**Background**

Sewer inspection contractors and water utilities survey sewers, culverts and penstocks that people can't safely enter. They need a tracked inspection crawler with a camera and lamps. It is lowered through a manhole, driven from the surface over a tether and hauled back the same way. About 40 are built a year. It is a premium product: reliability underground matters more than price.

**Goals**

- Work in pipes from 450 mm bore. The tracks must also lie squarely on the wall of a 900 mm pipe and stand on a flat culvert floor. The crew may reset the stance by hand before lowering.
- Let the operator set the lens anywhere from 200 to 300 mm above a flat floor.
- Let the camera turn endlessly round the pipe's axis and tilt at least 120 degrees each way.
- Travel at 8 m/min or more. Pull 200 N on wet concrete, unladen, to drag the tether.
- Carry 900 N of extra equipment on the body.

**Constraints**

- Length at most 1.0 m, up to the end of the tether fitting, so that it can turn in a manhole chamber.
- Mass at most 50 kg, for two people to handle.
- Lowering and hauling back with a pull of 1,000 N. It must be recoverable with the power off.
- The existing tether brings 48 V and commands down and takes video up. The vehicle may draw 420 W.
- IP68, for 50 m of water, in sewage and grit.
- Camera, lamps and outer leads must be exchangeable on site with hand tools.
- The maker has sawing, turning, milling, gear cutting, grinding, sheet metal, welding and printing at hand. Its suppliers cast, forge, mould plastics and rubber, heat-treat, coat and assemble electronics.

---

## What the pipe and the manhole ask

Three demands pull against each other. The crawler must be small in a 450 mm pipe, stable on a flat floor and heavy enough to grip. At 42.8 kg it weighs 420 N, so a pull of 200 N needs a friction of 200/420 = 0.48 under the belts. Weight low in the tracks is therefore useful, up to the 50 kg limit.

The other load cases are 1,000 N on the hauling point, 900 N on the body and 0.5 MPa of water.

## Choosing a layout

| Choice | Taken | Alternative, and why it loses |
|---|---|---|
| Stance | Tracks on hinged four-bar legs | Fixed frame: at the 361 mm standing width, the outer brackets' corners lie 226.5 mm from the axis of a 450 mm pipe. Its radius is 225, so they touch. |
| Track motor | Lengthwise inside the belt | Crosswise: the 121 mm motor and gearhead fill the space into which the tracks must fold. |
| Camera raise | Parallelogram, 220 mm links | Single arm: the camera and lamps would turn through 77 degrees with it and light the roof. |
| Tether end | Box on an upright swivel | Rigid tail: the full 873 mm would have to follow every bend in one piece. |

The body's end plates have three index holes on each side for the lower leg's top pin. One suits flat floors and one gives the narrowest stance. The lowest, with the legs folded, cambers the tracks by 14 degrees, which lies flat in a 900 mm pipe: the belts' middles are then 108 mm off its axis, and arcsin(108/450) = 13.9 degrees. Folded in a 450 mm pipe, the belts run on their outer edges and the side plates clear the wall by about 5 mm.

## Grip and drive inside the belt

The belt has 47 teeth at 17.5 mm pitch, and the sprockets have 15. The pitch radius is 15 × 17.5/2π = 41.8 mm. At 210 deg/s the speed is 3.67 × 0.0418 = 0.153 m/s, or 9.2 m/min.

A 90 W motor drives through an 88:1 planetary head and a 3:1 bevel pair. The gear case stands between two sprockets, and horns on the belt teeth pass round its nose. The same horns run between polyethylene strips, which carry the belt and take its side load. An electromagnetic tooth clutch opens without power, so a dead vehicle can roll back.

Plates and cases are brass. It machines well and puts the weight low; aluminium would be a third as heavy and need ballast. Pockets trim the modules.

## Legs clamped by friction and locked by pins

Screws in the ends of 10 mm pins squeeze the leg knuckles against friction washers at hip, knee and ankle. Drawn to 8 N m, an M6 screw gives about 8/(0.2 × 0.006) = 6.7 kN. Each washer then holds 6,700 × 0.35 × 0.00725 = 17 N m. At knee and ankle a sliding sleeve takes up the side play, so the screws needn't bend the forks.

With 900 N centred on the body, each side carries about 534 N. In the standing stance this asks 33 N m at the hip, and the three washers give 38. At the widest setting the tracks stand on their inner edges, which asks 31, and the washers give 28; the rest would have to come from the belts' grip on the floor. Folded, it asks 18 at most. Toothed hinges would hold more, but only in steps. The clamps alone would limit the widest stance and leave little in hand when standing, and a slip would drop the body on hands beneath it. So I take the steps: a plunger in a lug on the yoke, 30 mm from each hip, springs its 8 mm pin into the upper leg, which has a hole each for the widest, the standing and the folded stance. The lug stands inside the leg's fork; behind it, it would reach 7 mm into the way by which the rear link's pin goes in.

Without the washers the pin bears 33/0.03 = 1,100 N. At a lever of 4.5 mm this bends it with 1,100 × 4.5/50 = 99 MPa, about half of what its stainless steel stands before it yields. With the load 25 mm off centre it is 114. The washers then only take up the play. While the plungers are drawn, the body must stand on blocks.

## Raising the lens level

The links swing from 8 to 85 degrees, which takes the lens axis from 160 to 348 mm above a flat floor. A 17-tooth pinion on the cradle meshes with a 76-tooth sector on the rear link.

The gearmotor's slip clutch yields at 9.5 N m, which is 9.5 × 76/17 = 42 N m at the lift. Setting the vehicle down on its camera then moves the lift and strips no teeth. After a slip the lift must be homed on its lower rest.

## Turning the camera without twisting wires

The fork pans on a hollow spindle in two 6805 bearings, with a slip ring behind it. The head tilts between the fork's cheeks on two trunnions. One carries the gear and a stop pin; the other is hollow for the wires. A stop at 140 degrees each way protects those wires.

| Axis | Needs | Has |
|---|---|---|
| Each track | (100 N pull + 63 N strip drag) × 0.0418 = 6.8 N m, at a strip friction of 0.3 | 10 N m rated, 15 peak; the current limit allows 24 at a stall, so gearhead, bevel pair and pins must be worked out for that, or the limit lowered |
| Lift | about 17 N m at 8 degrees (estimate) | 33 N m rated, slips at 42; brake |
| Pan | seal and bearing friction, to be measured | 1.2 N m, slips at 1.5 |
| Tilt | O-ring friction, to be measured | 0.5 N m, slips at 0.7 |

## Keeping out water and grit

Most fixed joints have O-rings. The wheel, lift pinion and pan shafts have lip seals, and a face seal in each sprocket keeps grit off the gear case's lips. The tilt trunnions run in O-rings.

The lamp glass, 4 mm thick over a 26.5 mm radius, sees about 1.21 × 0.5 × (26.5/4)² = 27 MPa, which suits toughened glass. The lift can's 2.5 mm end sees 0.75 × 0.5 × (23/2.5)² = 32 MPa.

## Pieces at 40 a year

This volume doesn't repay casting dies, so metal pieces are cut from bar and plate. Only the belt needs a mould.

| Pieces | Material | Process | What it asks of the shape |
|---|---|---|---|
| Body, legs, links, cradle, box | 6061-T6, anodised | milled, some turned | open pockets, rounded inner corners |
| Side plates, track cases | brass C360 | milled, bored | straight bores, reached from outside |
| Camera housings, lamp bodies | 6061-T6 | turned, some milled | round sections, O-ring grooves |
| Pins, sprockets, idlers | stainless 316 | turned or milled | threads, plain bores, a broached hexagon |
| Track axles, lift gears, seal sleeves | stainless 420, hardened | turned or hobbed, ground | lead-in cones for the seals |
| Pinion shaft | 42CrMo4 | turned | one straight axis |
| Trunnions, small pinions | stainless 303 | turned, hobbed | gear cut on its shaft where it fits |
| Slide strips | HDPE | milled | countersunk screws |
| Belt | CR rubber over aramid cords | moulded | mandrel parts at the horns |
| Two circuit boards | FR4 | etched, assembled | headers near the plugs |

Motors, clutches, locking plungers, bevel gears, bearings, seals, connectors, LEDs, the slip ring and the block camera are bought.

## Power and leads

The tether ends at the trailing box. The main board sits on the box's lid, and a thermal pad takes the track bridges' heat there.

If everything peaks together, the tracks take 2 × 2.6 A, the lamps 2 × 0.56, the lift 0.8, the camera 0.9 and the clutches 0.3. That is 8.3 A, or 400 W.

Six wet-mate sockets feed tracks, lift, camera and lamps, with a different key for each kind of lead. The track leads hang in a bight behind the legs. The other four follow the rear link under a cover.

## Building and servicing it

1. Close the gear case, then add the motor and its case.
2. Fit the inner sprocket and plate, the idler slid back, the belt, and the outer sprocket and plate. Screws in the plates' noses tension the belt.
3. Build the body, hang the legs, screw in the plungers and pin the tracks to the legs.
4. Build the head into its fork, then add the pan drive, board and barrel.
5. Pin the trailing box and the rear link to the body. Build the cradle round the camera, pin it to the links and plug in the leads.

For service, four screws release the camera from the cradle once the front plate with the lamps is off. Two release each lamp.

## Check against the brief

| Target | Verdict |
|---|---|
| 450 mm pipe | Met with the legs folded and the lift low; about 5 mm is left at the side plates |
| Flat in 900 mm; flat floor | Met: 14 degrees of camber, or upright |
| Lens 200 to 300 mm | Met: 160 to 348 |
| Endless pan, tilt 120 degrees | Range met: slip ring; 140 each way. Torque against the seals under pressure to be tested |
| 8 m/min | Met: 9.2 |
| 200 N pull | Drive sufficient up to a strip friction of (10/0.0418 − 100)/210 = 0.66; that friction and the grip on wet concrete to be tested |
| 900 N on the body | Missed. The legs hold it by calculation in each stance, on the plungers' pins, if it is centred to within 25 mm sideways, but the body has no mount for it beyond M3 holes in its end plates, and the lowered lift lies over the roof. It needs a load frame screwed to the top yoke; the room that the moving lift leaves for it has to be worked out |
| 1.0 m length | Met: 873 mm with the lift down |
| 50 kg | Met so far: 42.8 kg; the pieces still missing may add 7.2 |
| 1,000 N haul | Met in line: the eye is rated at 140 kg, 1,373 N. Missed at the manhole: there the rope pulls across it, so a larger eye, rated for 1,000 N crosswise, must replace it in a thicker wall, and the box's swivel must be strengthened for the same pull, which bends it with about 1,000 × 0.23 = 230 N m. With 900 N aboard it hangs with 1,320 N, more than the pull: the buyer must say whether that load can go down separately |
| Recovery without power | Met as modelled: the clutches open, and on the level strip drag takes 0.3 × 1,320 = 396 N of the 1,000 N haul, fully laden. Once the tracks have brakes, the haul must slip them |
| 420 W | Not shown: about 400 W, without the lift brake's coil, the converters' losses and the track brakes. These must be added up, and the tracks' current limit lowered if they exceed 20 W |
| IP68, 50 m | To be tested under pressure |
| Exchange on site | Met: screws and plugs; for a track lead, the inner bracket must be unscrewed too |
| Cost | Not costed |
| Reliability underground | Not shown: belt, strips and seals need an endurance run in grit |

Some weak spots remain:

- With 900 N aboard, strip drag leaves only about 80 N of pull at rated torque. How much tether it must drag when laden is still to be asked.
- The tracks have no brake, so on a slope without power the tether must hold the vehicle. On a steep climb it trails below and can't, and the vehicle could run back onto someone in the chamber. The tracks need spring-applied brakes, released by power, on the sprockets' side of the clutches, that together slip well below the 1,000 − 0.3 × 1,320 = 604 N which strip drag leaves of the haul with 900 N aboard. Room for them in the modules must still be found, and their power must fit in what is left of the 420 W.
- Hardened 420 stainless can pit in sewage, so the lift gears need rinsing and inspection.
- Aluminium brackets on brass plates rely on sound anodising, so insulating sheets and screw sleeves must be added between them. The camera's housings and the lamp caps are still bare and must be anodised too.
- Grit can keep a locking pin from springing home, so the crew must check both before the body is loaded or lowered.

Still missing from the model that follows:

- Load frame, track brakes, the larger eye, the stronger swivel and the brackets' insulation: no release without them.

design.py (build123d, millimetres) builds the pieces and their assembly, and ends with product, the parts list, where each made piece names the folder of its shop programs. Part 1 of 4:

FILE: design.py
"""Tracked pipe inspection crawler. x: to its left, y: to its rear, z: up; the origin lies on the floor between the four wheels."""

from collections import defaultdict
from functools import cache
from math import acos, asin, atan2, cos, degrees, hypot, pi, radians, sin, sqrt, tan

from build123d import *


# ---------------------------------------------------------------- sizes
# Track module: x across it, outer side positive; the origin is midway between its axles
TRACK_X, AXLE_Y, AXLE_Z = 125, 140, 50
BELT_W, BELT_IN, BELT_OUT = 52, 40, 45
LUGS, LUG_FOOT, LUG_TOP = 23, 17, 12
BELT_TEETH, SPROCKET_TEETH, BELT_TOOTH_R, RUN_R = 47, 15, 3.5, 37  # inner teeth
BELT_PITCH = 4 * AXLE_Y / (BELT_TEETH - SPROCKET_TEETH)
BELT_PITCH_R = SPROCKET_TEETH * BELT_PITCH / 2 / pi
STRANDS, STRAND_W, STRAND_T, STRAND_PITCH = 10, 3, 1, 5  # the belt's cords, on its pitch line, with rubber all round
GUIDE_W, GUIDE_R, GUIDE_WAY, STRIP_W = 11.4, 32.5, 12, 20  # a horn on each tooth runs between the slide strips and in the idler's groove
PLATE_IN, PLATE_T, PLATE_R, PLATE_CHAMFER = 26.5, 19, 40, 13
PLATE_OUT = PLATE_IN + PLATE_T
PLATE_SCREW_Y, PLATE_SCREW_Z = (-80, 90), 24
TENSION_X, TENSION_SEAT_Y = 32.5, -166
WINDOW_Y, WINDOW_H, TRACK_SOCKET_Y = (-106, -10), 27, -82
FLAT_SPIGOT, FLAT_SCREWS, FLAT_FLANGE = (16, 6), [(u, v) for u in (-12, 12) for v in (-9, 9)], 7  # from the socket's spigot
FLAT_PLUG, TRACK_LEAD_X = (20, 52), -38.5  # the plug's two ends, from the spigot
KEEPER_Y, KEEPER_T, KEEPER_SEAT, KEEPER_SCREW = (TRACK_SOCKET_Y + FLAT_PLUG[1] + 0.2, WINDOW_Y[1] - 0.2), 4, 4.4, (-16.5, 9)
PLATE_DOWEL_Z = 15
CASE_H, CASE_Y, CASE_BORE, CAVITY_L = 32, (-98, 78, 98), 46, (136, 165)  # half height; front, joint and rear
CAVITY_D, MOTOR_SLEEVE_Y = (45.5, 36), (-61, 3)
NOSE_W, NOSE_R, COVER_X, RIM_T, CHAMBER_D, COVER_SCREW_R = 19.5, 35, -17, 10, 58, 31.5
MOUNT_Y, MOUNT_FLANGE, MOUNT_SCREW_R, GEARHEAD_SCREW_R, CLUTCH_D = (46, 84), 4, 27.5, 13, 40
MOTOR_CASE_END, MOUNT_GLANDS = CASE_Y[1] - MOUNT_FLANGE, (20, 34)
PINION_BEARING_Y, AXLE_BEARING_X, IDLER_BEARING_X = (88, 96), 33, 10
WHEEL_SEAL_D, AXLE_SEAL_X, IDLER_SEAL_X, IDLER_END_D = 30, 32.5, 18.5, 10  # the seals' shoulders
BEVEL_MODULE, BEVEL_TEETH, BEVEL_FACE = 1.25, (15, 45), 9
PINION_PIN_Y, CROWN_PIN_X, AXLE_HEX, SPROCKET_X = 108, 1, 12.7, (20, 26)
HEX_X, HEX_CORNERS = (21.6, 27), 13.8  # the corners are turned off, so that the seals' lips pass them
SPROCKET_HUB = HEX_X[1] - SPROCKET_X[0] - 0.1
EXCLUDER, EXCLUDER_ROOM = (20, 35, 4), 37  # a face seal in each sprocket keeps grit from the gear case's lip seal
EXCLUDER_SEAT = NOSE_W + EXCLUDER[2] - SPROCKET_X[0]
STRIP_X, STRIP_SCREW_Y = (GUIDE_WAY + STRIP_W) / 2, (-55, 55)

# Legs and centre body: (x, z) of the hinges on the left side
HIP, KNEE, ANKLE = (90, 137), (166, 96), (84, 96)
INDEX_HOLES = [(38, 137), (29, 115), (21, 95)]  # the lower leg's top pin: for flat floors; for the narrowest stance, in pipes from 400; for 14 degrees of camber, which lies flat in a pipe of 900
STAY = INDEX_HOLES[0]
PIN_D, PIN_PLAY, KNUCKLE_R, SIDE_PLAY = 10, 0.04, 9.5, 0.05
LEG_Y, LEG_W, BRACKET_W, LEG_T, BRACKET_T = 49, 109, 78, 10, 10
BRACKET_DROP, BRACKET_BEVEL = 74, 8
BRACKET_SCREW_Y, BRACKET_SCREW_Z = 27, 14
BODY_Y, END_T, BODY_TOP, BODY_BOTTOM, BODY_W, YOKE_T = (-6, 120), 12, 162, 46, 94, 14
YOKE_SCREW_Z, YOKE_DOWEL, KEEL_SCREW_Z, FOOT_SCREW_Z = 145, (11, 155), 55, 83
LEG_RANGE = (-22, 38)
CLIP_HOLES = (31, 56)  # M3 for cable clips, along the upper leg
LOCK_R, LOCK_AT, LOCK_HOLE, LOCK_BOSS = 30, 77, 8.2, 7  # a plunger in the yoke, so far from the hip and at this angle, locks the upper leg when standing and at both ends of its range
MOUNT_HOLES = [(x, z) for x in (-10.5, 10.5) for z in (94, 123)]  # M3 for an accessory; screws keep the front ones clean
WASHER_T, GLUE_LINE, FORK_PLAY, END_PLAY = 0.5, 0.1, 0.6, 0.5  # a friction washer on one end of a knuckle, and the room at its other end; the lower leg's at each end plate
NOTCH_W = BRACKET_W + GLUE_LINE + WASHER_T + FORK_PLAY
CLAMP_D, CLAMP_L = 14, 16  # a sleeve slides in one ear and takes that room up, so that the screws needn't bend the fork

# Camera lift: (y, z) of the pivots; the cradle's are from the camera's axis at the rear plate's front face
LINK, LIFT_ANGLE, LIFT_RANGE = 220, 48, (8, 85)
REAR_PIVOT, CRADLE_PIVOT, KEEL_PIVOT = (108, 176), (50, 47), (-89, -60)
FRONT_PIVOT = tuple(r - c + k for r, c, k in zip(REAR_PIVOT, CRADLE_PIVOT, KEEL_PIVOT))
FRONT_LINK_W, TONGUE_W, LINK_IN, LINK_T = 44, 22, 28, 8
LUG_Y, LUG_T, LUG_SCREW_Y = (80, 120), 10, (87, 97)
WEB, WEB_SCREWS, WEB_OFFSET = (18, 122), (32, 108), 22
LINK_BACK, COVER_SCREWS, SECTOR_SCREWS = 70, (20, 38), (13, 23)
SECTOR_DOWEL = 31  # with the pivot pin it takes the lift's torque, and the screws only hold the sector on
BUSH_D, BUSH_L = 12, 8
LIFT_MODULE, LIFT_TEETH, DRIVE_LEAN = 1, (17, 76), 10
LIFT_CENTRES = LIFT_MODULE * sum(LIFT_TEETH) / 2
DRIVE_AT = (CRADLE_PIVOT[0] + LIFT_CENTRES * sin(radians(DRIVE_LEAN)), CRADLE_PIVOT[1] + LIFT_CENTRES * cos(radians(DRIVE_LEAN)))
CHEEK_IN, CHEEK_T, CHEEK_SCREW_Z = 19.5, 8, (44, 60)
CAN_D, CAN_END_D, CAN_BORE, CAN_X, BOSS_D = 52, 55, 46, (-3, 36, 61), 28
CAN_FLOOR = 2.5
BOSS_X, LIFT_BEARING_X, LIFT_TEETH_X, LIFT_STUB, LIFT_HEX = -35.5, -30.5, (-45, -36.2), 5, 7
NOSE_SPIGOT, NOSE_END, NOSE_SCREW_R, NOSE_SCREWS = (36, 4), 4, 21.3, (75, 185, 335)
LIFT_SOCKET_X, LIFT_MOTOR_X, GEARHEAD_L, LIFT_PLUG_R = -11.5, -20, 42, 18.8  # the gearhead's last ring gear is held by its slip clutch
REST_Z = -62.5  # the rear cradle plate's shoulders, which lie on the front link when the camera is down
RING_R, GUARD_T, GUARD_H = 25.5, 5.5, 23.2

# Cradle and lamps
CRADLE_T, CRADLE_GAP, BAR_Z, BAR_D, ROD_AT, ROD_D = 12, 112, 91, 18, (60, 36), 10
KEEL_SCREWS_Z, CAMERA_SCREW_R, CAMERA_BOSS_D = (-53, -66), 36, 60
LAMP_X, LAMP_Y, LAMP_D, LAMP_L, BEZEL_D, BEZEL_T, BEZEL_SCREW_R = 98, -182, 72, 111, 76, 7, 32.5
LAMP_FLAT, LAMP_CAP_D, LAMP_CAP_L, LAMP_RIBS, RIB_PITCH = 32, 62, 50, 17, 5
LED_RIM, LED_BACK, LAMP_FLOOR = 13, 15, 15.8  # a thermal pad of 1 lies between the LED's back and the floor
LED_PAD_R, LED_LEAD_R, CONE_BACK, CONE_SPIGOT = 17.8, 20.5, 11, (15.2, 16.4)  # the cone stands inside the solder pads, and the leads come round the LED's rim behind it
SADDLE_L, SADDLE_SCREW, SADDLE_SCREWS_Y = 28, (55.5, 13), (7, 21)

# Camera: z runs back along the barrel from the head's centre, y points down
CAMERA_R, CAMERA_Y, CAMERA_L = 44.45, -208, 280
HEAD_W, HEAD_SPLIT, HEAD_BORE, HEAD_SCREW_Y = 27, 10, 44, 35
HEAD_SPIGOT_Z, HEAD_ROOM, BLOCK_Z, BLOCK_SCREW_Y = 5.5, (28, 43), -20, 17.5
LIGHT_D, LIGHT_UP, LIGHT_OUT = 22, 36, 22
LIGHT_CORE = 21.5  # the tap drill
LIGHT_FLOOR, LIGHT_LEDGE, LIGHT_GLASS_T, LIGHT_RING_T, LIGHT_PITCH, LED_ROOM, LIGHT_SEAL_R = 36.3, 38.3, 2.5, 2.5, 0.75, 15, 9.25  # from the head's centre
LED_D, LED_L, LED_OFF, LED_Z = 8, 3.4, 25.8, -21.2  # behind its slanted glass each LED looks along the lens, so far off its axis
FORK_IN, FORK_SEAT, FORK_FLOOR, FORK_L = 27.5, 34, 46, 82
STEM_RELIEF = (8.4, 4)  # the lead trunnion's plain shank and run-out stand clear of the head's thread
TILT_SEAL_X, TILT_BEARING_X, STEM_D, STEM_END, TRUNNION_SCREW_X = 28.1, (31, 35), 8, 20, 35.6
TILT_RANGE, TILT_STOP_R, COVER_ROOM_X, MAGNET_T = 140, 9, 39.2, 1.5
SLOPE = ((20, FORK_FLOOR), (CAMERA_R, 74))
CHEEK_COVER_R, CHEEK_COVER_END = 27, 79
CHEEK_SCREWS = [(0, -21.5), *[(y, z) for z in (8, 40, 66) for y in (-21.5, 21.5)]]
CHEEK_DOWELS = [(y, 52) for y in (-21.5, 21.5)]
TILT_MODULE, TILT_TEETH, TILT_GEAR_X = 0.5, (52, 39, 39, 20), (35.3, 38.3)
TILT_AXES = [TILT_MODULE * (sum(TILT_TEETH[:k]) + sum(TILT_TEETH[1:k + 1])) / 2 for k in range(4)]
PAN_MODULE, PAN_TEETH, PAN_BEARING_Z, PAN_GEAR_Z = 0.8, (50, 17), (89, 102), (109, 114, 118)
PAN_CENTRES = PAN_MODULE * sum(PAN_TEETH) / 2
BARREL_Z, BARREL_BORE, BARREL_SCREW_IN = (88.5, 202), 81, 4.5
BARREL_MOUTH, MOUTH_L, TEST_PLUG_Y = 82.5, 7.5, 18  # the bore is wider at the screw holes, so that the O-rings pass clear of them
BULKHEAD_END, PAN_PLATE_Z, CAMERA_BOARD_Z, POST_R = 102, 122, 175, 33
POST_ANGLES = (90, 210, 330)
SENSOR, PAN_SENSOR_X, TILT_SENSOR_Z, HEAD_PLUG, HEAD_PLUG_Z = (10, 8, 2.4), 20, 14, (9, 12, 3.5), 33
NANO_D, NANO_X, NANO_HEAD = 4.6, (13, 22, 36.9), (7, 2)  # the head's socket: its back, its face, and the plug's right-angle head, along the tilt axis
CAMERA_HEADERS = {"supply": (0, 16), "head": (0, -10), "pan": (23, -6)}  # on the board

# Harness box: y runs back from its swivel
SWIVEL_Y, SWIVEL_ANGLE, SWIVEL_RANGE = 180, 25, 30
BOX_Y, BOX_W, BOX_Z, BOX_CHAMFER, LID_T, TETHER_Z = (62, 207), 80, (68, 148), 12, 8, 131
ROOM_Y, ROOM_W, ROOM_TOP, ROOM_R = (78, 186), 62, 141, 14
LID_SCREWS = [(x, y) for x in (-33, 33) for y in (69, 200)]
BOX_SOCKETS = [(x, z) for z in (105, 135) for x in (-25.5, 0, 25.5)]
BOX_CODINGS = ("Socket", "Lift socket", "Socket", "Lamp socket", "Camera socket", "Lamp socket")
BOARD_SIZE, BOARD_HOLES, BOSS_H = (56, 102), [(x, y) for x in (-22, 22) for y in (-44, 44)], 5
DRIVER_AT, DRIVER_PAD = (0, -4), (30, 14, 1)  # the tracks' bridges on the board, and the pad that takes their heat to the lid
HEADERS = {"right track": (-17, -33), "left track": (17, -33), "lift": (0, -44), "right lamp": (-21, -21), "left lamp": (21, -21), "camera": (0, -22), "tether": (0, 43)}  # on the board
TONGUE_Z, CLEVIS_Z, TOW_SCREW_X, TOW_SCREW_Y = (73, 87), (64, 96), 20, 10
CLEVIS_BACK, EAR_X = 12, (28, 35)  # from the swivel to the wall that the tow link's ears stop on, and the ears' span

# Standard parts
PITCH = {2: 0.4, 2.5: 0.45, 3: 0.5, 4: 0.7, 5: 0.8, 6: 1, 8: 1.25}  # ISO 261 coarse
CLEAR = {2: 2.4, 2.5: 2.9, 3: 3.4, 4: 4.5, 5: 5.5, 6: 6.6, 8: 9}  # ISO 273 medium
CAP_HEAD = {2: 3.8, 2.5: 4.5, 3: 5.5, 4: 7, 5: 8.5, 6: 10, 8: 13}  # ISO 4762
BUTTON_HEAD = {3: 5.7, 4: 7.6, 5: 9.5, 6: 10.5, 8: 14}  # ISO 7380
BEARINGS = {"6000": (10, 26, 8), "6001": (12, 28, 8), "6701": (12, 18, 4), "6805": (25, 37, 7), "6901": (12, 24, 6)}
LIP_SEALS = {"Lip seal 14": (14, 24, 4), "Lip seal 15": (15, 24, 4), "Lip seal 30": (30, 40, 5), "Axle seal": (15, WHEEL_SEAL_D, 5), "Idler seal": (12, WHEEL_SEAL_D, 5)}
POSTS = {"Short post": PAN_PLATE_Z - BULKHEAD_END, "Long post": CAMERA_BOARD_Z - PAN_PLATE_Z - 3}
CORD, GLAND_W, GLAND_DEPTH = 1.5, 2, 1.15  # O-rings, squeezed 23%
SEAT_FIT, DOWEL_FIT, SHAFT_FLAT = 0.01, 0.02, 0.5  # bearing seats and dowel holes are so much under size; flats on motor shafts
SLIDE_D, SPINDLE_D = 11.99, 24.99  # g6, for shafts that go into bearings which are already pressed home
SOCKET_D, SOCKET_STEM, SOCKET_TAIL, SOCKET_HEX, PLUG_L = 10, 7, 4, 6, 36  # wet-mate connectors, M10 x 1; the wires leave the stem at SOCKET_TAIL
CODINGS = {"Socket": "8 pins, 5 A, key A", "Lift socket": "8 pins, 5 A, key B", "Camera socket": "6 pins, 5 A, key C", "Lamp socket": "4 pins, 5 A, key D"}
INNER_PLUG, INNER_PLUG_IN = (10.5, 4.8, 8), 4  # joins a motor to its socket, inside the housing

X, Y, Z = Vector(1, 0, 0), Vector(0, 1, 0), Vector(0, 0, 1)
UP = (Align.CENTER, Align.CENTER, Align.MIN)


# ---------------------------------------------------------------- sketches and features
def polar(r, angle):
    return r * cos(radians(angle)), r * sin(radians(angle))


def circle_of(r, angles, z):
    return [(*polar(r, a), z) for a in angles]


def seat(point, way, x_dir=None):
    """The place at point whose z axis is way."""
    return Location(Plane(origin=point, x_dir=x_dir, z_dir=way))


def side_on(x):
    """A sketch plane in (y, z)."""
    return Plane.YZ.offset(x)


def head_on(y):
    """A sketch plane in (x, z)."""
    return Plane.XZ.offset(-y)


def outline(*corners):
    """A face through corners (u, v) or (u, v, radius)."""
    face = Face(Wire.make_polygon([c[:2] for c in corners]))
    for u, v, radius in (c for c in corners if len(c) > 2):
        face = face.fillet_2d(radius, [face.vertices().sort_by_distance((u, v, 0))[0]])
    return face if face.normal_at().Z > 0 else -face


def band(*discs):
    """The face inside a band laid anticlockwise round discs (u, v, radius); radius 0 is a corner, a negative one a hollow."""
    lines = []
    for (u0, v0, r0), (u1, v1, r1) in zip(discs, discs[1:] + discs[:1]):
        out = degrees(atan2(v1 - v0, u1 - u0) - acos((r0 - r1) / hypot(u1 - u0, v1 - v0)))
        lines.append((Vector(u0, v0) + Vector(polar(r0, out)), Vector(u1, v1) + Vector(polar(r1, out))))
    edges = []
    for (_, _, radius), before, after in zip(discs, lines[-1:] + lines, lines):
        if radius:
            edges.append(Edge.make_tangent_arc(before[1], before[1] - before[0], after[0]))
        edges.append(Edge.make_line(*after))
    return Face(Wire(edges))


def blend(sketch, radius, *near):
    """Rounds the corners of the sketch that lie nearest to these points."""
    fillet([sketch.vertices().sort_by_distance((*p, 0))[0] for p in near], radius)


def section(*corners):
    """The half section of a turned piece, through (r, z) or (r, z, chamfer)."""
    points = []
    for before, corner, after in zip(corners[-1:] + corners, corners, corners[1:] + corners[:1]):
        at = Vector(corner[0], 0, corner[1])
        points += [at + (Vector(n[0], 0, n[1]) - at).normalized() * corner[2] for n in (before, after)] if len(corner) > 2 else [at]
    return Face(Wire.make_polygon(points))


def gland(r, z):
    """An O-ring's groove in a spigot, for section()."""
    return (r, z), (r - GLAND_DEPTH, z), (r - GLAND_DEPTH, z + GLAND_W), (r, z + GLAND_W)


def sink(points, way, *steps):
    """Cuts a round hole at each point, along way, through steps (diameter, depth)."""
    tool = Solid.revolve(section((0, steps[0][1]), *[(d / 2, z) for d, z in steps], *[(0, steps[-1][1])][:steps[-1][0] > 0]), 360, Axis.Z)
    add([seat(p, way) * tool for p in points], mode=Mode.SUBTRACT)


def hole(points, way, d, depth):
    sink(points, way, (d, 0), (d, depth))


def drilled(points, way, d, depth):
    """Blind, ending in the drill's point."""
    sink(points, way, (d, 0), (d, depth), (0, depth + 0.3 * d))


def reamed(points, way, d, depth, lead=0.4):
    """Through, with a lead-in at both mouths."""
    sink(points, way, (d + 2 * lead, 0), (d, lead), (d, depth - lead), (d + 2 * lead, depth))


def tapped(points, way, d, reach, pitch=None):
    """A blind thread for a screw that goes in by reach."""
    pitch = pitch or PITCH[d]
    thread, core = reach + 1.6 * pitch, round(d - pitch + 0.001, 2 if d <= 3 else 1)
    sink(points, way, (d, 0), (d, thread), (core, thread), (core, thread + 1.8 * pitch), (0, thread + 1.8 * pitch + 0.3 * core))


def counterbored(points, way, d, head, depth):
    wide = CAP_HEAD[d] + (1 if d > 3 else 0.5)
    sink(points, way, (wide, 0), (wide, head), (CLEAR[d], head), (CLEAR[d], depth))


def countersunk(points, way, d, depth, under=0.1):
    """For ISO 10642; the head lies under the face by under."""
    wide = 2.24 * d + 2 * under
    sink(points, way, (wide, 0), (CLEAR[d], (wide - CLEAR[d]) / 2), (CLEAR[d], depth))


def tooth_half_angle(module, teeth, r, backlash, shift=0.0):
    """Half the angle of a 20 degree involute tooth at radius r."""
    involute, pressure, pitch_r = (lambda a: tan(a) - a), radians(20), module * teeth / 2
    thick = module * (pi / 2 + 2 * shift * tan(pressure)) - backlash
    return degrees(thick / 2 / pitch_r + involute(pressure) - involute(acos(min(pitch_r * cos(pressure) / r, 1))))


def backlash_of(module):
    return 0.08 * module


def spur(module, teeth):
    """The outline of a spur gear, with a tooth on +x."""
    pitch_r, edges = module * teeth / 2, []
    root, tip = pitch_r - 1.25 * module, pitch_r + module
    flank = [(r, tooth_half_angle(module, teeth, r, backlash_of(module))) for r in (root, pitch_r, tip)]
    for k in range(teeth):
        up, down = ([polar(r, 360 * k / teeth + side * a) for r, a in flank] for side in (-1, 1))
        edges += [Edge.make_three_point_arc(*up), Edge.make_line(up[2], down[2]), Edge.make_three_point_arc(*down[::-1]),
                  Edge.make_line(down[0], polar(root, 360 * (k + 1) / teeth - flank[0][1]))]
    return Face(Wire(edges))


# ---------------------------------------------------------------- track module
def belt_place(s, pitch_r, r):
    """The place at radius r, s along the belt's line of radius pitch_r from under the front axle; its y axis points outward."""
    run, turn = 2 * AXLE_Y, pi * pitch_r
    half, s = divmod(s, run + turn)
    place = Pos(min(s, run) - AXLE_Y, 0) * Rot(0, 0, 180 + degrees(max(s - run, 0) / pitch_r)) * Pos(0, r)
    return Rot(0, 0, 180 * half) * place


@cache
def make_belt_cord():
    """Endless aramid cords, spaced by two weft threads, whose ends centre them in the mould; the rubber flows between them into the teeth"""
    with BuildPart() as cord:
        for k in range(STRANDS):
            with BuildSketch(side_on((k - (STRANDS - 1) / 2) * STRAND_PITCH)):
                SlotCenterToCenter(2 * AXLE_Y, 2 * BELT_PITCH_R + STRAND_T)
                SlotCenterToCenter(2 * AXLE_Y, 2 * BELT_PITCH_R - STRAND_T, mode=Mode.SUBTRACT)
            extrude(amount=STRAND_W / 2, both=True)
        with Locations([(0, s * (AXLE_Y - BELT_PITCH), s * BELT_PITCH_R) for s in (-1, 1)]):
            Box(BELT_W, STRAND_W, STRAND_T)
    return cord.part


@cache
def belt_envelope():
    """Cross lugs outside; inside, round teeth with a guide horn in the middle of each."""
    lug_h, teeth = AXLE_Z - BELT_OUT, [belt_place(k * BELT_PITCH, BELT_PITCH_R, RUN_R + BELT_TOOTH_R) for k in range(BELT_TEETH)]
    lug_pitch = (4 * AXLE_Y + 2 * pi * BELT_OUT) / LUGS
    with BuildPart() as belt:
        with BuildSketch(side_on(0)):
            SlotCenterToCenter(2 * AXLE_Y, 2 * BELT_OUT)
            with Locations([belt_place(k * lug_pitch, BELT_OUT, BELT_OUT) for k in range(LUGS)]):
                add(outline((LUG_FOOT / 2 + 1, -2), (LUG_TOP / 2, lug_h), (-LUG_TOP / 2, lug_h), (-LUG_FOOT / 2 - 1, -2)))
            SlotCenterToCenter(2 * AXLE_Y, 2 * BELT_IN, mode=Mode.SUBTRACT)
            with Locations(teeth):
                Circle(BELT_TOOTH_R)
        extrude(amount=BELT_W / 2, both=True)
        with BuildSketch(side_on(0)):
            with Locations([tooth * Pos(0, (GUIDE_R - RUN_R) / 2) for tooth in teeth]):
                SlotOverall(RUN_R - GUIDE_R + 2 * BELT_TOOTH_R, 2 * BELT_TOOTH_R + 0.4, rotation=90)
        extrude(amount=GUIDE_W / 2, both=True)
    return belt.part


@cache
def make_belt():
    """Moulded over its cords."""
    with BuildPart() as belt:
        add(belt_envelope())
        add(make_belt_cord(), mode=Mode.SUBTRACT)
    return belt.part


def side_plate():
    """What both side plates share; the inner face is x = 0."""
    with BuildPart() as plate:
        with BuildSketch(side_on(0)):
            SlotCenterToCenter(2 * AXLE_Y, 2 * PLATE_R)
        extrude(amount=PLATE_T)
        chamfer(plate.faces().sort_by(Axis.X)[-1].edges(), PLATE_CHAMFER)
        seal, floor = AXLE_SEAL_X - PLATE_IN, AXLE_BEARING_X + BEARINGS["6001"][2] - PLATE_IN
        sink([(0, AXLE_Y, 0)], X, (WHEEL_SEAL_D + 1, 0), (WHEEL_SEAL_D, 0.5), (WHEEL_SEAL_D, seal), (28 - SEAT_FIT, seal), (28 - SEAT_FIT, floor), (22, floor), (22, floor + 1))  # seal and bearing 6001
        drilled([(0, PLATE_SCREW_Y[1], s * PLATE_DOWEL_Z) for s in (-1, 1)], X, 5, 7)  # dowels hold the bearing in line with the gear case
        with BuildSketch(side_on(0)):  # the idler's axle slides here
            with Locations((-AXLE_Y, 0)):
                SlotCenterToCenter(10, IDLER_END_D + 0.1)
        extrude(amount=12, mode=Mode.SUBTRACT)
        counterbored([(TENSION_X - PLATE_IN, -AXLE_Y - PLATE_R, 0)], Y, 5, AXLE_Y + PLATE_R + TENSION_SEAT_Y, PLATE_R - 8)
        counterbored([(PLATE_T, y, s * PLATE_SCREW_Z) for y in PLATE_SCREW_Y for s in (-1, 1)], -X, 5, 7, PLATE_T)
        tapped([(PLATE_T, LEG_Y + a * BRACKET_SCREW_Y, b * BRACKET_SCREW_Z) for a in (-1, 1) for b in (-1, 1)], -X, 6, 8.5)
    return plate.part


@cache
def make_outer_side_plate():
    with BuildPart() as plate:
        add(side_plate())
        with BuildSketch(side_on(0)):  # pockets that bring the module to its weight
            for y, length, height in ((-30, 84, 54), (LEG_Y, 38, 54), (-101, 34, 32)):
                with Locations((y, 0)):
                    RectangleRounded(length, height, 7)
        extrude(amount=13, mode=Mode.SUBTRACT)
    return plate.part


@cache
def make_inner_side_plate():
    with BuildPart() as plate:
        add(side_plate())
        for end, depth in ((KEEPER_Y[0] + 8, PLATE_T), (WINDOW_Y[1], KEEPER_SEAT)):  # window for the flat connector, and the seat of its keeper
            with BuildSketch(side_on(PLATE_T)):
                with Locations(((WINDOW_Y[0] + end) / 2, 0)):
                    RectangleRounded(end - WINDOW_Y[0], WINDOW_H, 5)
            extrude(amount=-depth, mode=Mode.SUBTRACT)
        tapped([(PLATE_T - KEEPER_SEAT, KEEPER_SCREW[0], s * KEEPER_SCREW[1]) for s in (-1, 1)], -X, 3, 4.1)
        with BuildSketch(side_on(PLATE_T)):  # the lead's way under the bracket
            with Locations((LEG_Y - 5, 0)):
                SlotCenterToCenter(140, 10)
        extrude(amount=-10, mode=Mode.SUBTRACT)
        with BuildSketch(side_on(0)):  # pocket that brings the module to its weight
            with Locations((LEG_Y, 0)):
                RectangleRounded(38, 54, 7)
        extrude(amount=6.5, mode=Mode.SUBTRACT)
    return plate.part


@cache
def make_motor_case():
    """Slides over the gearmotor and seals on its mount"""
    front, joint = CASE_Y[0], MOTOR_CASE_END
    with BuildPart() as case:
        with Locations((0, (front + joint) / 2, 0)):
            Box(2 * PLATE_IN, joint - front, 2 * CASE_H)
        sink([(0, joint, 0)], -Y, (CASE_BORE + 2, 0), (CASE_BORE, 1), (CASE_BORE, 14), (CAVITY_D[0], 14), (CAVITY_D[0], CAVITY_L[0]), (CAVITY_D[1], CAVITY_L[0]), (CAVITY_D[1], CAVITY_L[1]))
        hole([(-PLATE_IN, TRACK_SOCKET_Y, 0)], X, FLAT_SPIGOT[0], PLATE_IN - 14)  # the motor's plug is drawn out through it, and joined to the socket outside
        tapped([(-PLATE_IN, TRACK_SOCKET_Y + u, v) for u, v in FLAT_SCREWS], X, 3, 5)
        hole([(0, front, 0)], Y, 8, 8)  # M8 x 1 for the test plug
        for s in (-1, 1):
            with BuildSketch(side_on(s * PLATE_IN)):  # pockets that bring the module to its weight
                with Locations([(0, t * PLATE_SCREW_Z) for t in (-1, 1)]):
                    SlotOverall(136, 12)
            extrude(amount=-s * 6.5, mode=Mode.SUBTRACT)
            tapped([(s * PLATE_IN, PLATE_SCREW_Y[0], t * PLATE_SCREW_Z) for t in (-1, 1)], -s * X, 5, 8)
            tapped([(t * STRIP_X, y, s * CASE_H) for t in (-1, 1) for y in STRIP_SCREW_Y], -s * Z, 4, 7.3)
    return case.part


@cache
def make_gear_case():
    """Holds the bevel pair between the two sprockets; the belt's horns pass round its nose, beside the rim for the cover"""
    _, joint, rear = CASE_Y
    with BuildPart() as case:
        with BuildSketch(side_on(COVER_X)):
            add(band((rear, -CASE_H, 0), (AXLE_Y, 0, NOSE_R), (rear, CASE_H, 0)))
        extrude(amount=RIM_T)
        with BuildSketch(side_on(COVER_X + RIM_T)):
            add(band((rear, -CASE_H, 0), (AXLE_Y, 0, CASE_H - 0.5), (rear, CASE_H, 0)))
        extrude(amount=NOSE_W - COVER_X - RIM_T)
        with Locations((0, (joint + rear) / 2, 0)):
            Box(2 * PLATE_IN, rear - joint, 2 * CASE_H)
        sink([(COVER_X, AXLE_Y, 0)], X, (CHAMBER_D + 1, 0), (CHAMBER_D, 0.5), (CHAMBER_D, 30), (16, 30), (16, NOSE_W - COVER_X))
        sink([(NOSE_W, AXLE_Y, 0)], -X, (25, 0), (24, 0.5), (24, 4))  # lip seal 15 x 24 x 4
        mount, bearings = MOUNT_Y[1] - joint, PINION_BEARING_Y[1] + 8 - joint
        sink([(0, joint, 0)], Y, (CASE_BORE + 1.6, 0), (CASE_BORE, 0.8), (CASE_BORE, mount), (27, mount), (26, mount + 0.5), (26, bearings), (23, bearings), (23, 39))
        tapped([(x, joint, z) for x, z, _ in circle_of(MOUNT_SCREW_R, range(45, 360, 90), 0)], Y, 3, 6.1)
        tapped([(COVER_X, AXLE_Y + y, z) for y, z, _ in circle_of(COVER_SCREW_R, range(45, 360, 90), 0)], X, 2.5, 5.6)
        for s in (-1, 1):
            tapped([(s * PLATE_IN, PLATE_SCREW_Y[1], t * PLATE_SCREW_Z) for t in (-1, 1)], -s * X, 5, 8)
            drilled([(s * PLATE_IN, PLATE_SCREW_Y[1], t * PLATE_DOWEL_Z) for t in (-1, 1)], -s * X, 5 - DOWEL_FIT, 7)
    return case.part


@cache
def make_gear_cover():
    """The outer face is z = 0"""
    flange, r = NOSE_W + COVER_X, CHAMBER_D / 2 - 0.03
    with BuildPart() as cover:
        revolve(section((12, 0, 0.5), (NOSE_R, 0), (NOSE_R, flange), (r - GLAND_DEPTH, flange), *gland(r, flange)[2:], (r, 5.5, 0.3), (8, 5.5), (8, 4), (12, 4)), Axis.Z)
        countersunk(circle_of(COVER_SCREW_R, range(45, 360, 90), 0), Z, 2.5, flange)
    return cover.part


@cache
def make_motor_mount():
    """A cup round the clutch: carries the gearmotor and centres the two cases, between which its flange lies"""
    length, r, room = MOUNT_Y[1] - MOUNT_Y[0], CASE_BORE / 2 - 0.03, CLUTCH_D / 2 + 0.03
    back, face = MOTOR_CASE_END - MOUNT_Y[0], CASE_Y[1] - MOUNT_Y[0]
    with BuildPart() as mount:
        revolve(section((9.5, 0, 0.5), (r - 0.5, 0, 0.5), (r - 0.5, 16), (r, 17), *gland(r, MOUNT_GLANDS[0]), (r, back), (CASE_H, back), (CASE_H, face), (r, face),
                        *gland(r, MOUNT_GLANDS[1]), (r, length, 0.5), (room, length, 0.4), (room, 12), (15.8, 12), (15.8, 4), (9.5, 4)), Axis.Z)
        Box(2 * PLATE_IN - 0.4, 2 * CASE_H + 2, length, align=UP, mode=Mode.INTERSECT)
        countersunk(circle_of(MOUNT_SCREW_R, range(45, 360, 90), back), Z, 3, MOUNT_FLANGE)
        hole(circle_of(GEARHEAD_SCREW_R, range(45, 360, 90), 0), Z, CLEAR[3], 4)
        drilled(circle_of(17, [270], 0), Z, 5, 12)  # the clutch's leads
    return mount.part


@cache
def make_motor_sleeve():
    """Bonded to the motor, whose heat it takes to the brass case through a film of paste; the clutch's leads lie in its slit"""
    length = MOTOR_SLEEVE_Y[1] - MOTOR_SLEEVE_Y[0]
    with BuildPart() as sleeve:
        revolve(section((16.03, 0, 0.5), (CAVITY_D[0] / 2 - 0.1, 0, 1), (CAVITY_D[0] / 2 - 0.1, length, 1), (16.03, length, 0.5)), Axis.Z)
        with Locations((0, -20, 0)):
            Box(7, 12, length, align=UP, mode=Mode.SUBTRACT)
    return sleeve.part


@cache
def make_pinion_shaft():
    """z is the module's y"""
    first, collar = PINION_BEARING_Y[0], PINION_BEARING_Y[1] + 8
    with BuildPart() as shaft:
        revolve(section((0, 72), (3.99, 72, 0.5), (3.99, first - 3), (5.005, first - 3, 0.4), (5.005, first - 1.1), (4.8, first - 1.1), (4.8, first), (5.005, first),
                        (5.005, collar), (6.5, collar), (6.5, collar + 1), (3.99, collar + 1), (3.99, 119, 0.5), (0, 119)), Axis.Z)
        with Locations((0, 5, 72)):  # flat for the clutch
            Box(10, 4, 12, align=UP, mode=Mode.SUBTRACT)
        hole([(0, -5, PINION_PIN_Y)], Y, 3 - DOWEL_FIT, 10)
    return shaft.part


@cache
def make_drive_axle():
    """z is the module's x; a cone leads each seal of the gear case onto its hardened land, and the side plates slide on with their bearings"""
    end = AXLE_BEARING_X + BEARINGS["6001"][2]
    half = [(7.49, SPROCKET_X[0]), (HEX_CORNERS / 2, HEX_X[0]), (HEX_CORNERS / 2, HEX_X[1], 0.3), (SLIDE_D / 2, HEX_X[1]), (SLIDE_D / 2, end, 0.5), (0, end)]
    with BuildPart() as axle:
        revolve(section(*[(c[0], -c[1], *c[2:]) for c in half[::-1]], *half), Axis.Z)
        for s in (-1, 1):
            with BuildSketch(Plane.XY.offset(s * HEX_X[0])):
                Circle(9)
                RegularPolygon((AXLE_HEX - 0.06) / 2, 6, major_radius=False, mode=Mode.SUBTRACT)
            extrude(amount=s * (HEX_X[1] - HEX_X[0]), mode=Mode.SUBTRACT)
        hole([(-8, 0, CROWN_PIN_X)], X, 5 - DOWEL_FIT, 16)
    return axle.part


def wear_sleeve(bore, outside, length):
    """A hardened, ground land for a lip seal, which is led on over the cone at its top; bonded and sealed with retaining compound."""
    with BuildPart() as sleeve:
        revolve(section((bore / 2 + 0.025, 0), (outside / 2, 0), (outside / 2, length - 1.8), (outside / 2 - 0.6, length), (bore / 2 + 0.025, length)), Axis.Z)
    return sleeve.part


@cache
def make_axle_sleeve():
    """Also the spacer between sprocket and bearing"""
    return wear_sleeve(12, 15, AXLE_BEARING_X - HEX_X[1])


@cache
def make_sprocket():
    """Its hub lies against the axle's sleeve, and keeps it off the side plate"""
    with BuildPart() as sprocket:
        with BuildSketch():
            Circle(BELT_IN)
            with PolarLocations(RUN_R + BELT_TOOTH_R, SPROCKET_TEETH, start_angle=-90):
                Circle(BELT_TOOTH_R + 0.3, mode=Mode.SUBTRACT)
            with PolarLocations(25.5, 5, start_angle=180 / SPROCKET_TEETH - 90):
                Circle(4.5, mode=Mode.SUBTRACT)
        extrude(amount=SPROCKET_X[1] - SPROCKET_X[0])
        with BuildSketch():
            Circle(EXCLUDER_ROOM / 2)
            Circle(EXCLUDER[0] / 2, mode=Mode.SUBTRACT)
        extrude(amount=EXCLUDER_SEAT, mode=Mode.SUBTRACT)
        Cylinder(8.5, SPROCKET_HUB, align=UP)
        with BuildSketch():
            RegularPolygon(AXLE_HEX / 2, 6, major_radius=False)
        extrude(amount=SPROCKET_HUB, mode=Mode.SUBTRACT)
        hole([(0, 0, 0)], Z, 15.5, HEX_X[0] - SPROCKET_X[0])
    return sprocket.part


@cache
def make_idler():
    """Runs on the tips of the belt's teeth, and its groove steers their horns"""
    w, r = BELT_W / 2 - 0.5, (28 - SEAT_FIT) / 2
    with BuildPart() as idler:
        half = [(CASE_H, GUIDE_WAY / 2), (RUN_R, GUIDE_WAY / 2, 1), (RUN_R, w, 1), (WHEEL_SEAL_D / 2, w, 0.5), (WHEEL_SEAL_D / 2, IDLER_SEAL_X), (r, IDLER_SEAL_X, 0.3), (r, IDLER_BEARING_X), (12, IDLER_BEARING_X)]
        revolve(section(*[(c[0], -c[1], *c[2:]) for c in half[::-1]], *half), Axis.Z)
        hole(circle_of(23.5, range(0, 360, 36), -w), Z, 12, 2 * w)
    return idler.part


IDLER_LAND_X = IDLER_SEAL_X + LIP_SEALS["Idler seal"][2] + 0.5


@cache
def make_idler_axle():
    """Its ends are thinner, so that the seals' lips pass the tapped holes on the way to their hardened lands"""
    end, r = PLATE_IN + 11.8, IDLER_END_D / 2
    half = [(7.5, IDLER_BEARING_X), (6.005, IDLER_BEARING_X), (6.005, IDLER_LAND_X), (r, PLATE_IN - 0.1), (r, end, 0.5), (0, end)]
    with BuildPart() as axle:
        revolve(section(*[(c[0], -c[1], *c[2:]) for c in half[::-1]], *half), Axis.Z)
        hole([(-7, 0, s * TENSION_X) for s in (-1, 1)], X, 5, 14)
    return axle.part


@cache
def make_slide_strip():
    """Two side by side carry the belt between the wheels, out to its edges, and take its side load from the horns"""
    t, half, w = RUN_R - CASE_H, CASE_Y[2] - 2, STRIP_W / 2
    with BuildPart() as strip:
        with BuildSketch(side_on(0)):
            add(outline((-half, 0), (half, 0), (half, t - 2), (half - 2, t), (2 - half, t), (-half, t - 2)))
        extrude(amount=w, both=True)
        with BuildSketch():  # the ends taper, to lead the horns in
            end = [(w, half - 12), (w - 3, half), (3 - w, half), (-w, half - 12)]
            add(outline(*end, *[(-x, -y) for x, y in end]))
        extrude(amount=t, mode=Mode.INTERSECT)
        countersunk([(0, y, t) for y in STRIP_SCREW_Y], -Z, 4, t, under=0.3)
    return strip.part


def bevel_teeth(teeth, mate, shift):
    """A straight bevel gear's root cone and teeth; the apex is the origin, the gear lies below it, with a tooth on +x."""
    cone, r = atan2(teeth, mate), BEVEL_MODULE * teeth / 2
    toe, back_r = 1 - BEVEL_FACE * sin(cone) / r, r / cos(cone)
    root, tip = BEVEL_MODULE * (shift - 1.25), BEVEL_MODULE * (shift + 1)
    at = lambda h, side=0: Vector(r + h * cos(cone), side * (back_r + h) * radians(tooth_half_angle(BEVEL_MODULE, teeth / cos(cone), back_r + h, 0.1, shift)), h * sin(cone) - r / tan(cone))
    heights = [root - 0.2, (root + tip) / 2 - 0.4, (root + tip) / 2 + 0.6, tip]
    heel = [at(h, -1) for h in heights] + [at(h, 1) for h in heights[::-1]]
    tooth = Solid.make_loft([Wire.make_polygon([p * k for p in heel]) for k in (1, toe)], ruled=True)
    return [(p.X, p.Z) for p in (at(root) * 1.01, at(root) * (toe - 0.01))], [Rot(0, 0, 360 * k / teeth) * tooth for k in range(teeth)]


@cache
def make_bevel_pinion():
    (heel, toe), teeth = bevel_teeth(*BEVEL_TEETH, 0.3)
    back = PINION_BEARING_Y[1] + 9 - AXLE_Y
    with BuildPart() as gear:
        revolve(section((4, back), (7.5, back), (7.5, heel[1] - 0.5), heel, toe, (4, toe[1])), Axis.Z)
        add(teeth)
        hole([(0, -8, PINION_PIN_Y - AXLE_Y)], Y, 3, 16)
    return gear.part


@cache
def make_bevel_wheel():
    (heel, toe), teeth = bevel_teeth(*BEVEL_TEETH[::-1], -0.3)
    with BuildPart() as gear:
        revolve(section((7.5, -13.7), (heel[0] - 0.8, -13.7), heel, toe, (toe[0] - 1, -10), (12, -10), (12, 6), (7.5, 6)), Axis.Z)
        add(teeth)
        hole([(-13, 0, CROWN_PIN_X)], X, 5, 26)
    return gear.part


@cache
def make_track_gearmotor():
    """Planetary head, motor and encoder behind the face z = 0."""
    with BuildPart() as motor:
        revolve(section((3.1, 1), (9.45, 1), (9.45, 0), (16, 0), (16, -42), (15, -42), (15, -43), (16, -43), (16, -114), (15, -114), (15, -121), (0, -121), (0, -6), (3.1, -6)), Axis.Z)
        hole(circle_of(GEARHEAD_SCREW_R, range(45, 360, 90), 0), -Z, 3, 6)
    return motor.part


@cache
def make_track_gearmotor_shaft():
    with BuildPart() as shaft:
        with Locations((0, 0, -5.9)):
            Cylinder(3, 27, align=UP)
        with Locations((0, 3.5, 6)):
            Box(8, 2, 20, align=UP, mode=Mode.SUBTRACT)
    return shaft.part


@cache
def make_clutch_coil():
    """Its pilot holds the pinion's bearings in their bore; z = 0 lies on the gear case."""
    with BuildPart() as coil:
        revolve(section((15, -26), (CLUTCH_D / 2, -26), (CLUTCH_D / 2, 0), (12.97, 0), (12.97, 4), (10, 4), (10, -1.5), (15, -1.5)), Axis.Z)
    return coil.part


@cache
def make_clutch_rotor():
    """Both toothed halves, engaged; each has a bore with a flat."""
    with BuildPart() as rotor:
        revolve(section((0, -27), (14.9, -27), (14.9, -2), (9.9, -2), (9.9, 0), (0, 0)), Axis.Z)
        for r, flat, z, depth in ((3.01, 2.51, -27, 11), (4, 3.01, 0, -12.5)):
            with BuildSketch(Plane.XY.offset(z)):
                Circle(r)
                with Locations((0, flat + 2)):
                    Rectangle(10, 4, mode=Mode.SUBTRACT)
            extrude(amount=depth, mode=Mode.SUBTRACT)
    return rotor.part


def inner_plug_outline(tight=0.0):
    """One bevelled corner is its key."""
    w, t = INNER_PLUG[0] / 2 + tight, INNER_PLUG[1] / 2 + tight
    return outline((-t, -w), (t, -w), (t, w), (1.2 - t, w), (-t, w - 1.2))


@cache
def make_inner_plug():
    """Locks by friction; z = 0 is the mouth of its socket"""
    with BuildPart() as plug:
        with BuildSketch(Plane.XY.offset(-INNER_PLUG_IN)):
            add(inner_plug_outline(0.02))
        extrude(amount=INNER_PLUG[2])
    return plug.part


@cache
def make_flat_socket():
    """Low-profile wet-mate connector, clocked by its four screws; its lead leaves along +x, and the motor's plug goes into its spigot."""
    (spigot, length), face = FLAT_SPIGOT, FLAT_PLUG[0]
    with BuildPart() as socket:
        with BuildSketch():
            RectangleRounded(2 * face, 25, 4)
        extrude(amount=15)
        with Locations((0, 0, -length)):
            Cylinder(spigot / 2 - 0.05, length, align=UP)
        with BuildSketch(Plane((0, 0, -length), X, -Z)):
            add(inner_plug_outline())
        extrude(amount=-INNER_PLUG_IN, mode=Mode.SUBTRACT)
        counterbored([(u, v, 15) for u, v in FLAT_SCREWS], -Z, 3, 15 - FLAT_FLANGE, 15)
        hole([(face, y, 7.5) for y in (-2.9, 2.9)], -X, 4, 8)
    return socket.part


@cache
def make_flat_plug():
    face, tail = FLAT_PLUG
    with BuildPart() as plug:
        with BuildSketch(Plane.XY.offset(0.5)):
            add(outline((face, -12.5, 2), (tail - 6, -12.5, 4), (tail, -9), (tail, 9), (tail - 6, 12.5, 4), (face, 12.5, 2)))
        extrude(amount=PLATE_T - 1)
        with Locations([seat((face, y, 7.5), -X) for y in (-2.9, 2.9)]):
            Cylinder(2, 7, align=UP)
    return plug.part


@cache
def make_plug_keeper():
    """Stands behind the flat plug, so that it can't back off, and clamps its lead in the side plate's groove"""
    with BuildPart() as keeper:
        with BuildSketch():
            with Locations((sum(KEEPER_Y) / 2, 0)):
                RectangleRounded(KEEPER_Y[1] - KEEPER_Y[0], WINDOW_H - 0.4, 4.8)
        extrude(amount=KEEPER_T)
        countersunk([(KEEPER_SCREW[0], s * KEEPER_SCREW[1], KEEPER_T) for s in (-1, 1)], -Z, 3, KEEPER_T)
    return keeper.part


# ---------------------------------------------------------------- centre body and legs
UPPER_LEG_L, LOWER_LEG_L = (hypot(b[0] - a[0], b[1] - a[1]) for a, b in ((HIP, KNEE), (STAY, ANKLE)))
BODY_L = BODY_Y[1] - BODY_Y[0]
LOCK = tuple(h + p for h, p in zip(HIP, polar(LOCK_R, LOCK_AT)))
LOCK_LUG = 16
LOCK_FACE = LEG_Y + BRACKET_W / 2 - LOCK_LUG  # the lugs' front; their rear is level with the notches for the legs' rear ears


@cache
def make_top_yoke():
    """The body's roof; its arms slope down to the inner leg hinges."""
    flat, under = BODY_W / 2 + 1, BODY_TOP - YOKE_T
    with BuildPart() as yoke:
        with BuildSketch(head_on(BODY_Y[0])):
            add(band((0, under - 13, 0), (10, under - 13, 0), (15, under - 5, -5), (flat - 8, under - 20, -20), (*HIP, KNUCKLE_R), (flat, BODY_TOP, 0), (0, BODY_TOP, 0)))
            mirror(about=Plane.YZ)
        extrude(amount=BODY_L, dir=Y)
        with BuildSketch(Plane.XY.offset(HIP[1])):  # notches for the upper legs' ears
            ear = (LEG_W - BRACKET_W) / 2
            for y, width in ((LEG_Y - BRACKET_W / 2 - ear, 2 * ear), (LEG_Y + (BRACKET_W + ear + FORK_PLAY) / 2, ear + FORK_PLAY)):
                with Locations([(s * (HIP[0] - 4), y) for s in (-1, 1)]):
                    RectangleRounded(60, width, 3.5)
        extrude(amount=30, both=True, mode=Mode.SUBTRACT)
        with BuildSketch(head_on(LOCK_FACE)):  # lugs for the locking plungers, inside the legs' forks, clear of the rear link pin's way in
            add(band((*HIP, KNUCKLE_R - 0.2), (*LOCK, 12), (HIP[0] - 11, HIP[1] + 20, -6), (HIP[0] - 34, HIP[1] + 20, 0)))
            mirror(about=Plane.YZ)
        extrude(amount=LOCK_LUG, dir=Y)
        hole([(s * LOCK[0], LOCK_FACE, LOCK[1]) for s in (-1, 1)], Y, 16, LOCK_LUG)  # M16 x 1.5
        hole([(s * HIP[0], BODY_Y[0], HIP[1]) for s in (-1, 1)], Y, PIN_D, BODY_L)
        for y, way in zip(BODY_Y, (Y, -Y)):
            tapped([(0, y, YOKE_SCREW_Z)], way, 8, 13)
            drilled([(YOKE_DOWEL[0], y, YOKE_DOWEL[1])], way, 5 - DOWEL_FIT, 11)
        hole([(s * (LINK_IN - 0.5 - LUG_T / 2), y, BODY_TOP) for s in (-1, 1) for y in LUG_SCREW_Y], -Z, CLEAR[4], YOKE_T)
    return yoke.part

@cache
def make_end_plate():
    """Closes the body at the front and at the rear."""
    half = [(11, BODY_BOTTOM, 2), (BODY_W / 2, 128, 12), (BODY_W / 2, BODY_TOP, 2)]
    with BuildPart() as plate:
        with BuildSketch(head_on(0)):
            add(outline(*half, *[(-x, z, r) for x, z, r in half[::-1]]))
        extrude(amount=END_T, dir=Y)
        hole([(s * x, 0, z) for x, z in INDEX_HOLES for s in (-1, 1)] + [(0, 0, KEEL_SCREW_Z), (0, 0, FOOT_SCREW_Z)], Y, CLEAR[6], END_T)
        hole([(0, 0, YOKE_SCREW_Z)], Y, CLEAR[8], END_T)
        reamed([(YOKE_DOWEL[0], 0, YOKE_DOWEL[1])], Y, 5, END_T)
        sink([(x, 0, z) for x, z in MOUNT_HOLES], Y, (7, 0), (3, 2), (3, END_T))
    return plate.part


@cache
def make_keel():
    with BuildPart() as keel:
        with BuildSketch(head_on(0)):
            with Locations((0, BODY_BOTTOM + 10)):
                Rectangle(20, 20)
        extrude(amount=BODY_L, dir=Y)
        tapped([(0, 0, KEEL_SCREW_Z)], Y, 6, 11)
        tapped([(0, BODY_L, KEEL_SCREW_Z)], -Y, 6, 11)
    return keel.part


def clamp_seat(x):
    """The clamp sleeve's bore, in the ear on +y"""
    sink([(x, LEG_W / 2, 0)], -Y, (CLAMP_D + 0.6, 0), (CLAMP_D, 0.3), (CLAMP_D, CLAMP_L))


@cache
def make_clamp_sleeve():
    """Slides on the pin and in the ear; the end screw pushes it on the bracket's knuckle, and that on its friction washer"""
    r = (CLAMP_D - PIN_PLAY) / 2
    with BuildPart() as sleeve:
        revolve(section((PIN_D / 2, 0, 0.3), (r, 0, 0.2), (r, CLAMP_L, 0.2), (PIN_D / 2, CLAMP_L, 0.3)), Axis.Z)
    return sleeve.part


@cache
def make_locking_plunger():
    """Drawn with its pin pulled back, as for setting the stance; the spring drives the pin 8 out beyond the thread, into the upper leg"""
    with BuildPart() as plunger:
        with BuildSketch():
            RegularPolygon(9.5, 6, major_radius=False)
        extrude(amount=6)
        revolve(section((0, 0.1 - LOCK_LUG), (8, 0.1 - LOCK_LUG, 1), (8, 3), (6, 3), (6, 14), (10, 14, 1), (10, 30, 2), (0, 30)), Axis.Z)
    return plunger.part


@cache
def make_upper_leg():
    """From the inner hinge at the origin to the outer hinge on +x; flat on top, but for the locking holes' bosses over the inner hinge."""
    with BuildPart() as leg:
        with BuildSketch(head_on(0)) as profile:
            with Locations((0, 0), (UPPER_LEG_L, 0)):
                Circle(KNUCKLE_R)
            with Locations((UPPER_LEG_L / 2, KNUCKLE_R - LEG_T / 2)):
                Rectangle(UPPER_LEG_L, LEG_T)
            blend(profile, 5, (KNUCKLE_R, -1), (UPPER_LEG_L - KNUCKLE_R, -1))
            # The locking holes, for the widest, the standing and the folded stance; both ears have them, so that one piece suits both sides
            slope = degrees(atan2(HIP[1] - KNEE[1], KNEE[0] - HIP[0]))
            locks = [polar(LOCK_R, LOCK_AT + slope + turn) for turn in (LEG_RANGE[0], 0, LEG_RANGE[1])]
            add(band((0, 0, KNUCKLE_R - 0.2), *[(*p, LOCK_BOSS) for p in locks]))
            blend(profile, 4, (KNUCKLE_R + 0.5, KNUCKLE_R))
        extrude(amount=LEG_W / 2, both=True)
        with BuildSketch():
            with Locations((-15, 0), (UPPER_LEG_L + 11, 0)):
                RectangleRounded(60, NOTCH_W, 3.5)
        extrude(amount=LOCK_R + 10, both=True, mode=Mode.SUBTRACT)
        reamed([(x, -LEG_W / 2, 0) for x in (0, UPPER_LEG_L)], Y, PIN_D, LEG_W)
        reamed([(x, -LEG_W / 2, z) for x, z in locks], Y, LOCK_HOLE, LEG_W)
        clamp_seat(UPPER_LEG_L)
        for s in (-1, 1):
            tapped([(x, s * LEG_W / 2, KNUCKLE_R - LEG_T / 2) for x in CLIP_HOLES], -s * Y, 3, 5)
    return leg.part


@cache
def make_lower_leg():
    """From its top pin at the origin to the inner bracket on +x; y = 0 is the bracket's middle."""
    front, rear = BODY_Y[0] - LEG_Y + END_PLAY, BODY_Y[1] - LEG_Y - END_PLAY
    with BuildPart() as leg:
        with BuildSketch(head_on(front)) as profile:
            with Locations((0, 0), (LOWER_LEG_L, 0)):
                Circle(KNUCKLE_R)
            with Locations((LOWER_LEG_L / 2, 0)):
                Rectangle(LOWER_LEG_L, LEG_T)
            blend(profile, 5, *[(x, s * LEG_T / 2) for x in (8, LOWER_LEG_L - 8) for s in (-1, 1)])
        extrude(amount=rear - front, dir=Y)
        with BuildSketch():
            with Locations((LOWER_LEG_L + 4, 0)):
                RectangleRounded(40, NOTCH_W, 3.5)
            with Locations((LOWER_LEG_L + 14, front + LEG_W + 20)):
                RectangleRounded(120, 40, 7)
        extrude(amount=KNUCKLE_R, both=True, mode=Mode.SUBTRACT)
        reamed([(0, front, 0)], Y, PIN_D, rear - front)
        reamed([(LOWER_LEG_L, front, 0)], Y, PIN_D, LEG_W)
        clamp_seat(LOWER_LEG_L)
    return leg.part


BRACKET_IN = TRACK_X + PLATE_OUT - KNEE[0]


@cache
def make_track_bracket():
    """Hangs from its hinge at the origin and lies on a side plate, with +x away from the module; the bevel at its foot clears the pipe's wall."""
    out, drop = BRACKET_IN + BRACKET_T, BRACKET_DROP
    with BuildPart() as piece:
        with BuildSketch(head_on(0)):
            add(band((BRACKET_IN, -drop, 0), (out - BRACKET_BEVEL, -drop, 0), (out, BRACKET_BEVEL - drop, 0), (out - 8, -8, 8), (0, 0, KNUCKLE_R), (BRACKET_IN - 4.2, -KNUCKLE_R - 4.2, -4.2)))
        extrude(amount=BRACKET_W / 2, both=True)
        reamed([(0, -BRACKET_W / 2, 0)], Y, PIN_D, BRACKET_W)
        counterbored([(out, s * BRACKET_SCREW_Y, AXLE_Z - KNEE[1] + row * BRACKET_SCREW_Z) for s in (-1, 1) for row in (-1, 1)], -X, 6, 6.5, BRACKET_T)
    return piece.part


def tapped_bar(d, length, screw=6, reach=10):
    """A pin or rod along z, tapped at both ends."""
    with BuildPart() as bar:
        revolve(section((0, -length / 2), (d / 2, -length / 2, 0.5), (d / 2, length / 2, 0.5), (0, length / 2)), Axis.Z)
        for s in (-1, 1):
            tapped([(0, 0, s * length / 2)], -s * Z, screw, reach)
    return bar.part


# The hinge pins are 1.5 shorter than their stacks, so that the end screws squeeze these; on the other pins the links turn freely
HIP_STACK, TRACK_STACK = BODY_Y[1] - LEG_Y + LEG_W / 2, (LEG_W + BRACKET_W) / 2 + CLAMP_L
PIN_L = {"Body hinge pin": HIP_STACK - 1.5, "Stay pin": BODY_L - 0.2, "Track hinge pin": TRACK_STACK - 1.5, "Front link pin": FRONT_LINK_W + 0.2, "Rear link pin": 2 * (LINK_IN + LINK_T) + 0.2,
         "Sector pin": 2 * LINK_IN + 3 * LINK_T + 0.2, "Swivel pin": CLEVIS_Z[1] - CLEVIS_Z[0] + 0.2}


@cache
def make_pin(name):
    return tapped_bar(PIN_D - PIN_PLAY, PIN_L[name])


# ---------------------------------------------------------------- camera lift
@cache
def make_link_foot():
    """The front link's pivot on the body."""
    back = BODY_Y[0] - END_T
    with BuildPart() as foot:
        with BuildSketch(side_on(0)):
            add(outline((back - 28, BODY_BOTTOM, 3), (back, BODY_BOTTOM), (back, 90), (back - 28, 90, 12)))
        extrude(amount=TONGUE_W / 2 - 0.2, both=True)
        reamed([(0.2 - TONGUE_W / 2, *FRONT_PIVOT)], X, BUSH_D, TONGUE_W - 0.4)
        counterbored([(0, back - 28, KEEL_SCREW_Z)], Y, 6, 5, 28)
        tapped([(0, back, FOOT_SCREW_Z)], -Y, 6, 8)
    return foot.part


@cache
def make_link_lug():
    """One of the rear link's two pivots on the yoke."""
    with BuildPart() as lug:
        with BuildSketch(side_on(0)):
            add(outline((LUG_Y[0], BODY_TOP), (LUG_Y[1], BODY_TOP), (LUG_Y[1], REAR_PIVOT[1] + 10, 10), (LUG_Y[0], REAR_PIVOT[1] + 10, 10)))
        extrude(amount=LUG_T / 2, both=True)
        reamed([(-LUG_T / 2, *REAR_PIVOT)], X, BUSH_D, LUG_T)
        tapped([(0, y, BODY_TOP) for y in LUG_SCREW_Y], Z, 4, 6)
    return lug.part


@cache
def make_front_link():
    """Two rails and a web, forked at both ends; x runs along it from the lower pivot."""
    rise = tan(radians(LIFT_RANGE[0]))
    rest = lambda u: (u, (REST_Z - KEEL_PIVOT[1]) / cos(radians(LIFT_RANGE[0])) + (LINK - u) * rise)
    with BuildPart() as link:
        with BuildSketch() as profile:
            with Locations((LINK / 2, 0)):
                SlotCenterToCenter(LINK, 18)
            add(outline((108, 7), rest(152), (*rest(115), 2)))  # a pad on each rail, level when the cradle rests on it
            blend(profile, 9, (110.5, 9))
        extrude(amount=FRONT_LINK_W / 2, both=True)
        with BuildSketch(Plane.XZ):
            with Locations((32 - 75, 0), (112 + 75, 0)):
                RectangleRounded(150, TONGUE_W, 5)
        extrude(amount=30, both=True, mode=Mode.SUBTRACT)
        reamed([(x, 0, -FRONT_LINK_W / 2) for x in (0, LINK)], Z, PIN_D, FRONT_LINK_W)
    return link.part
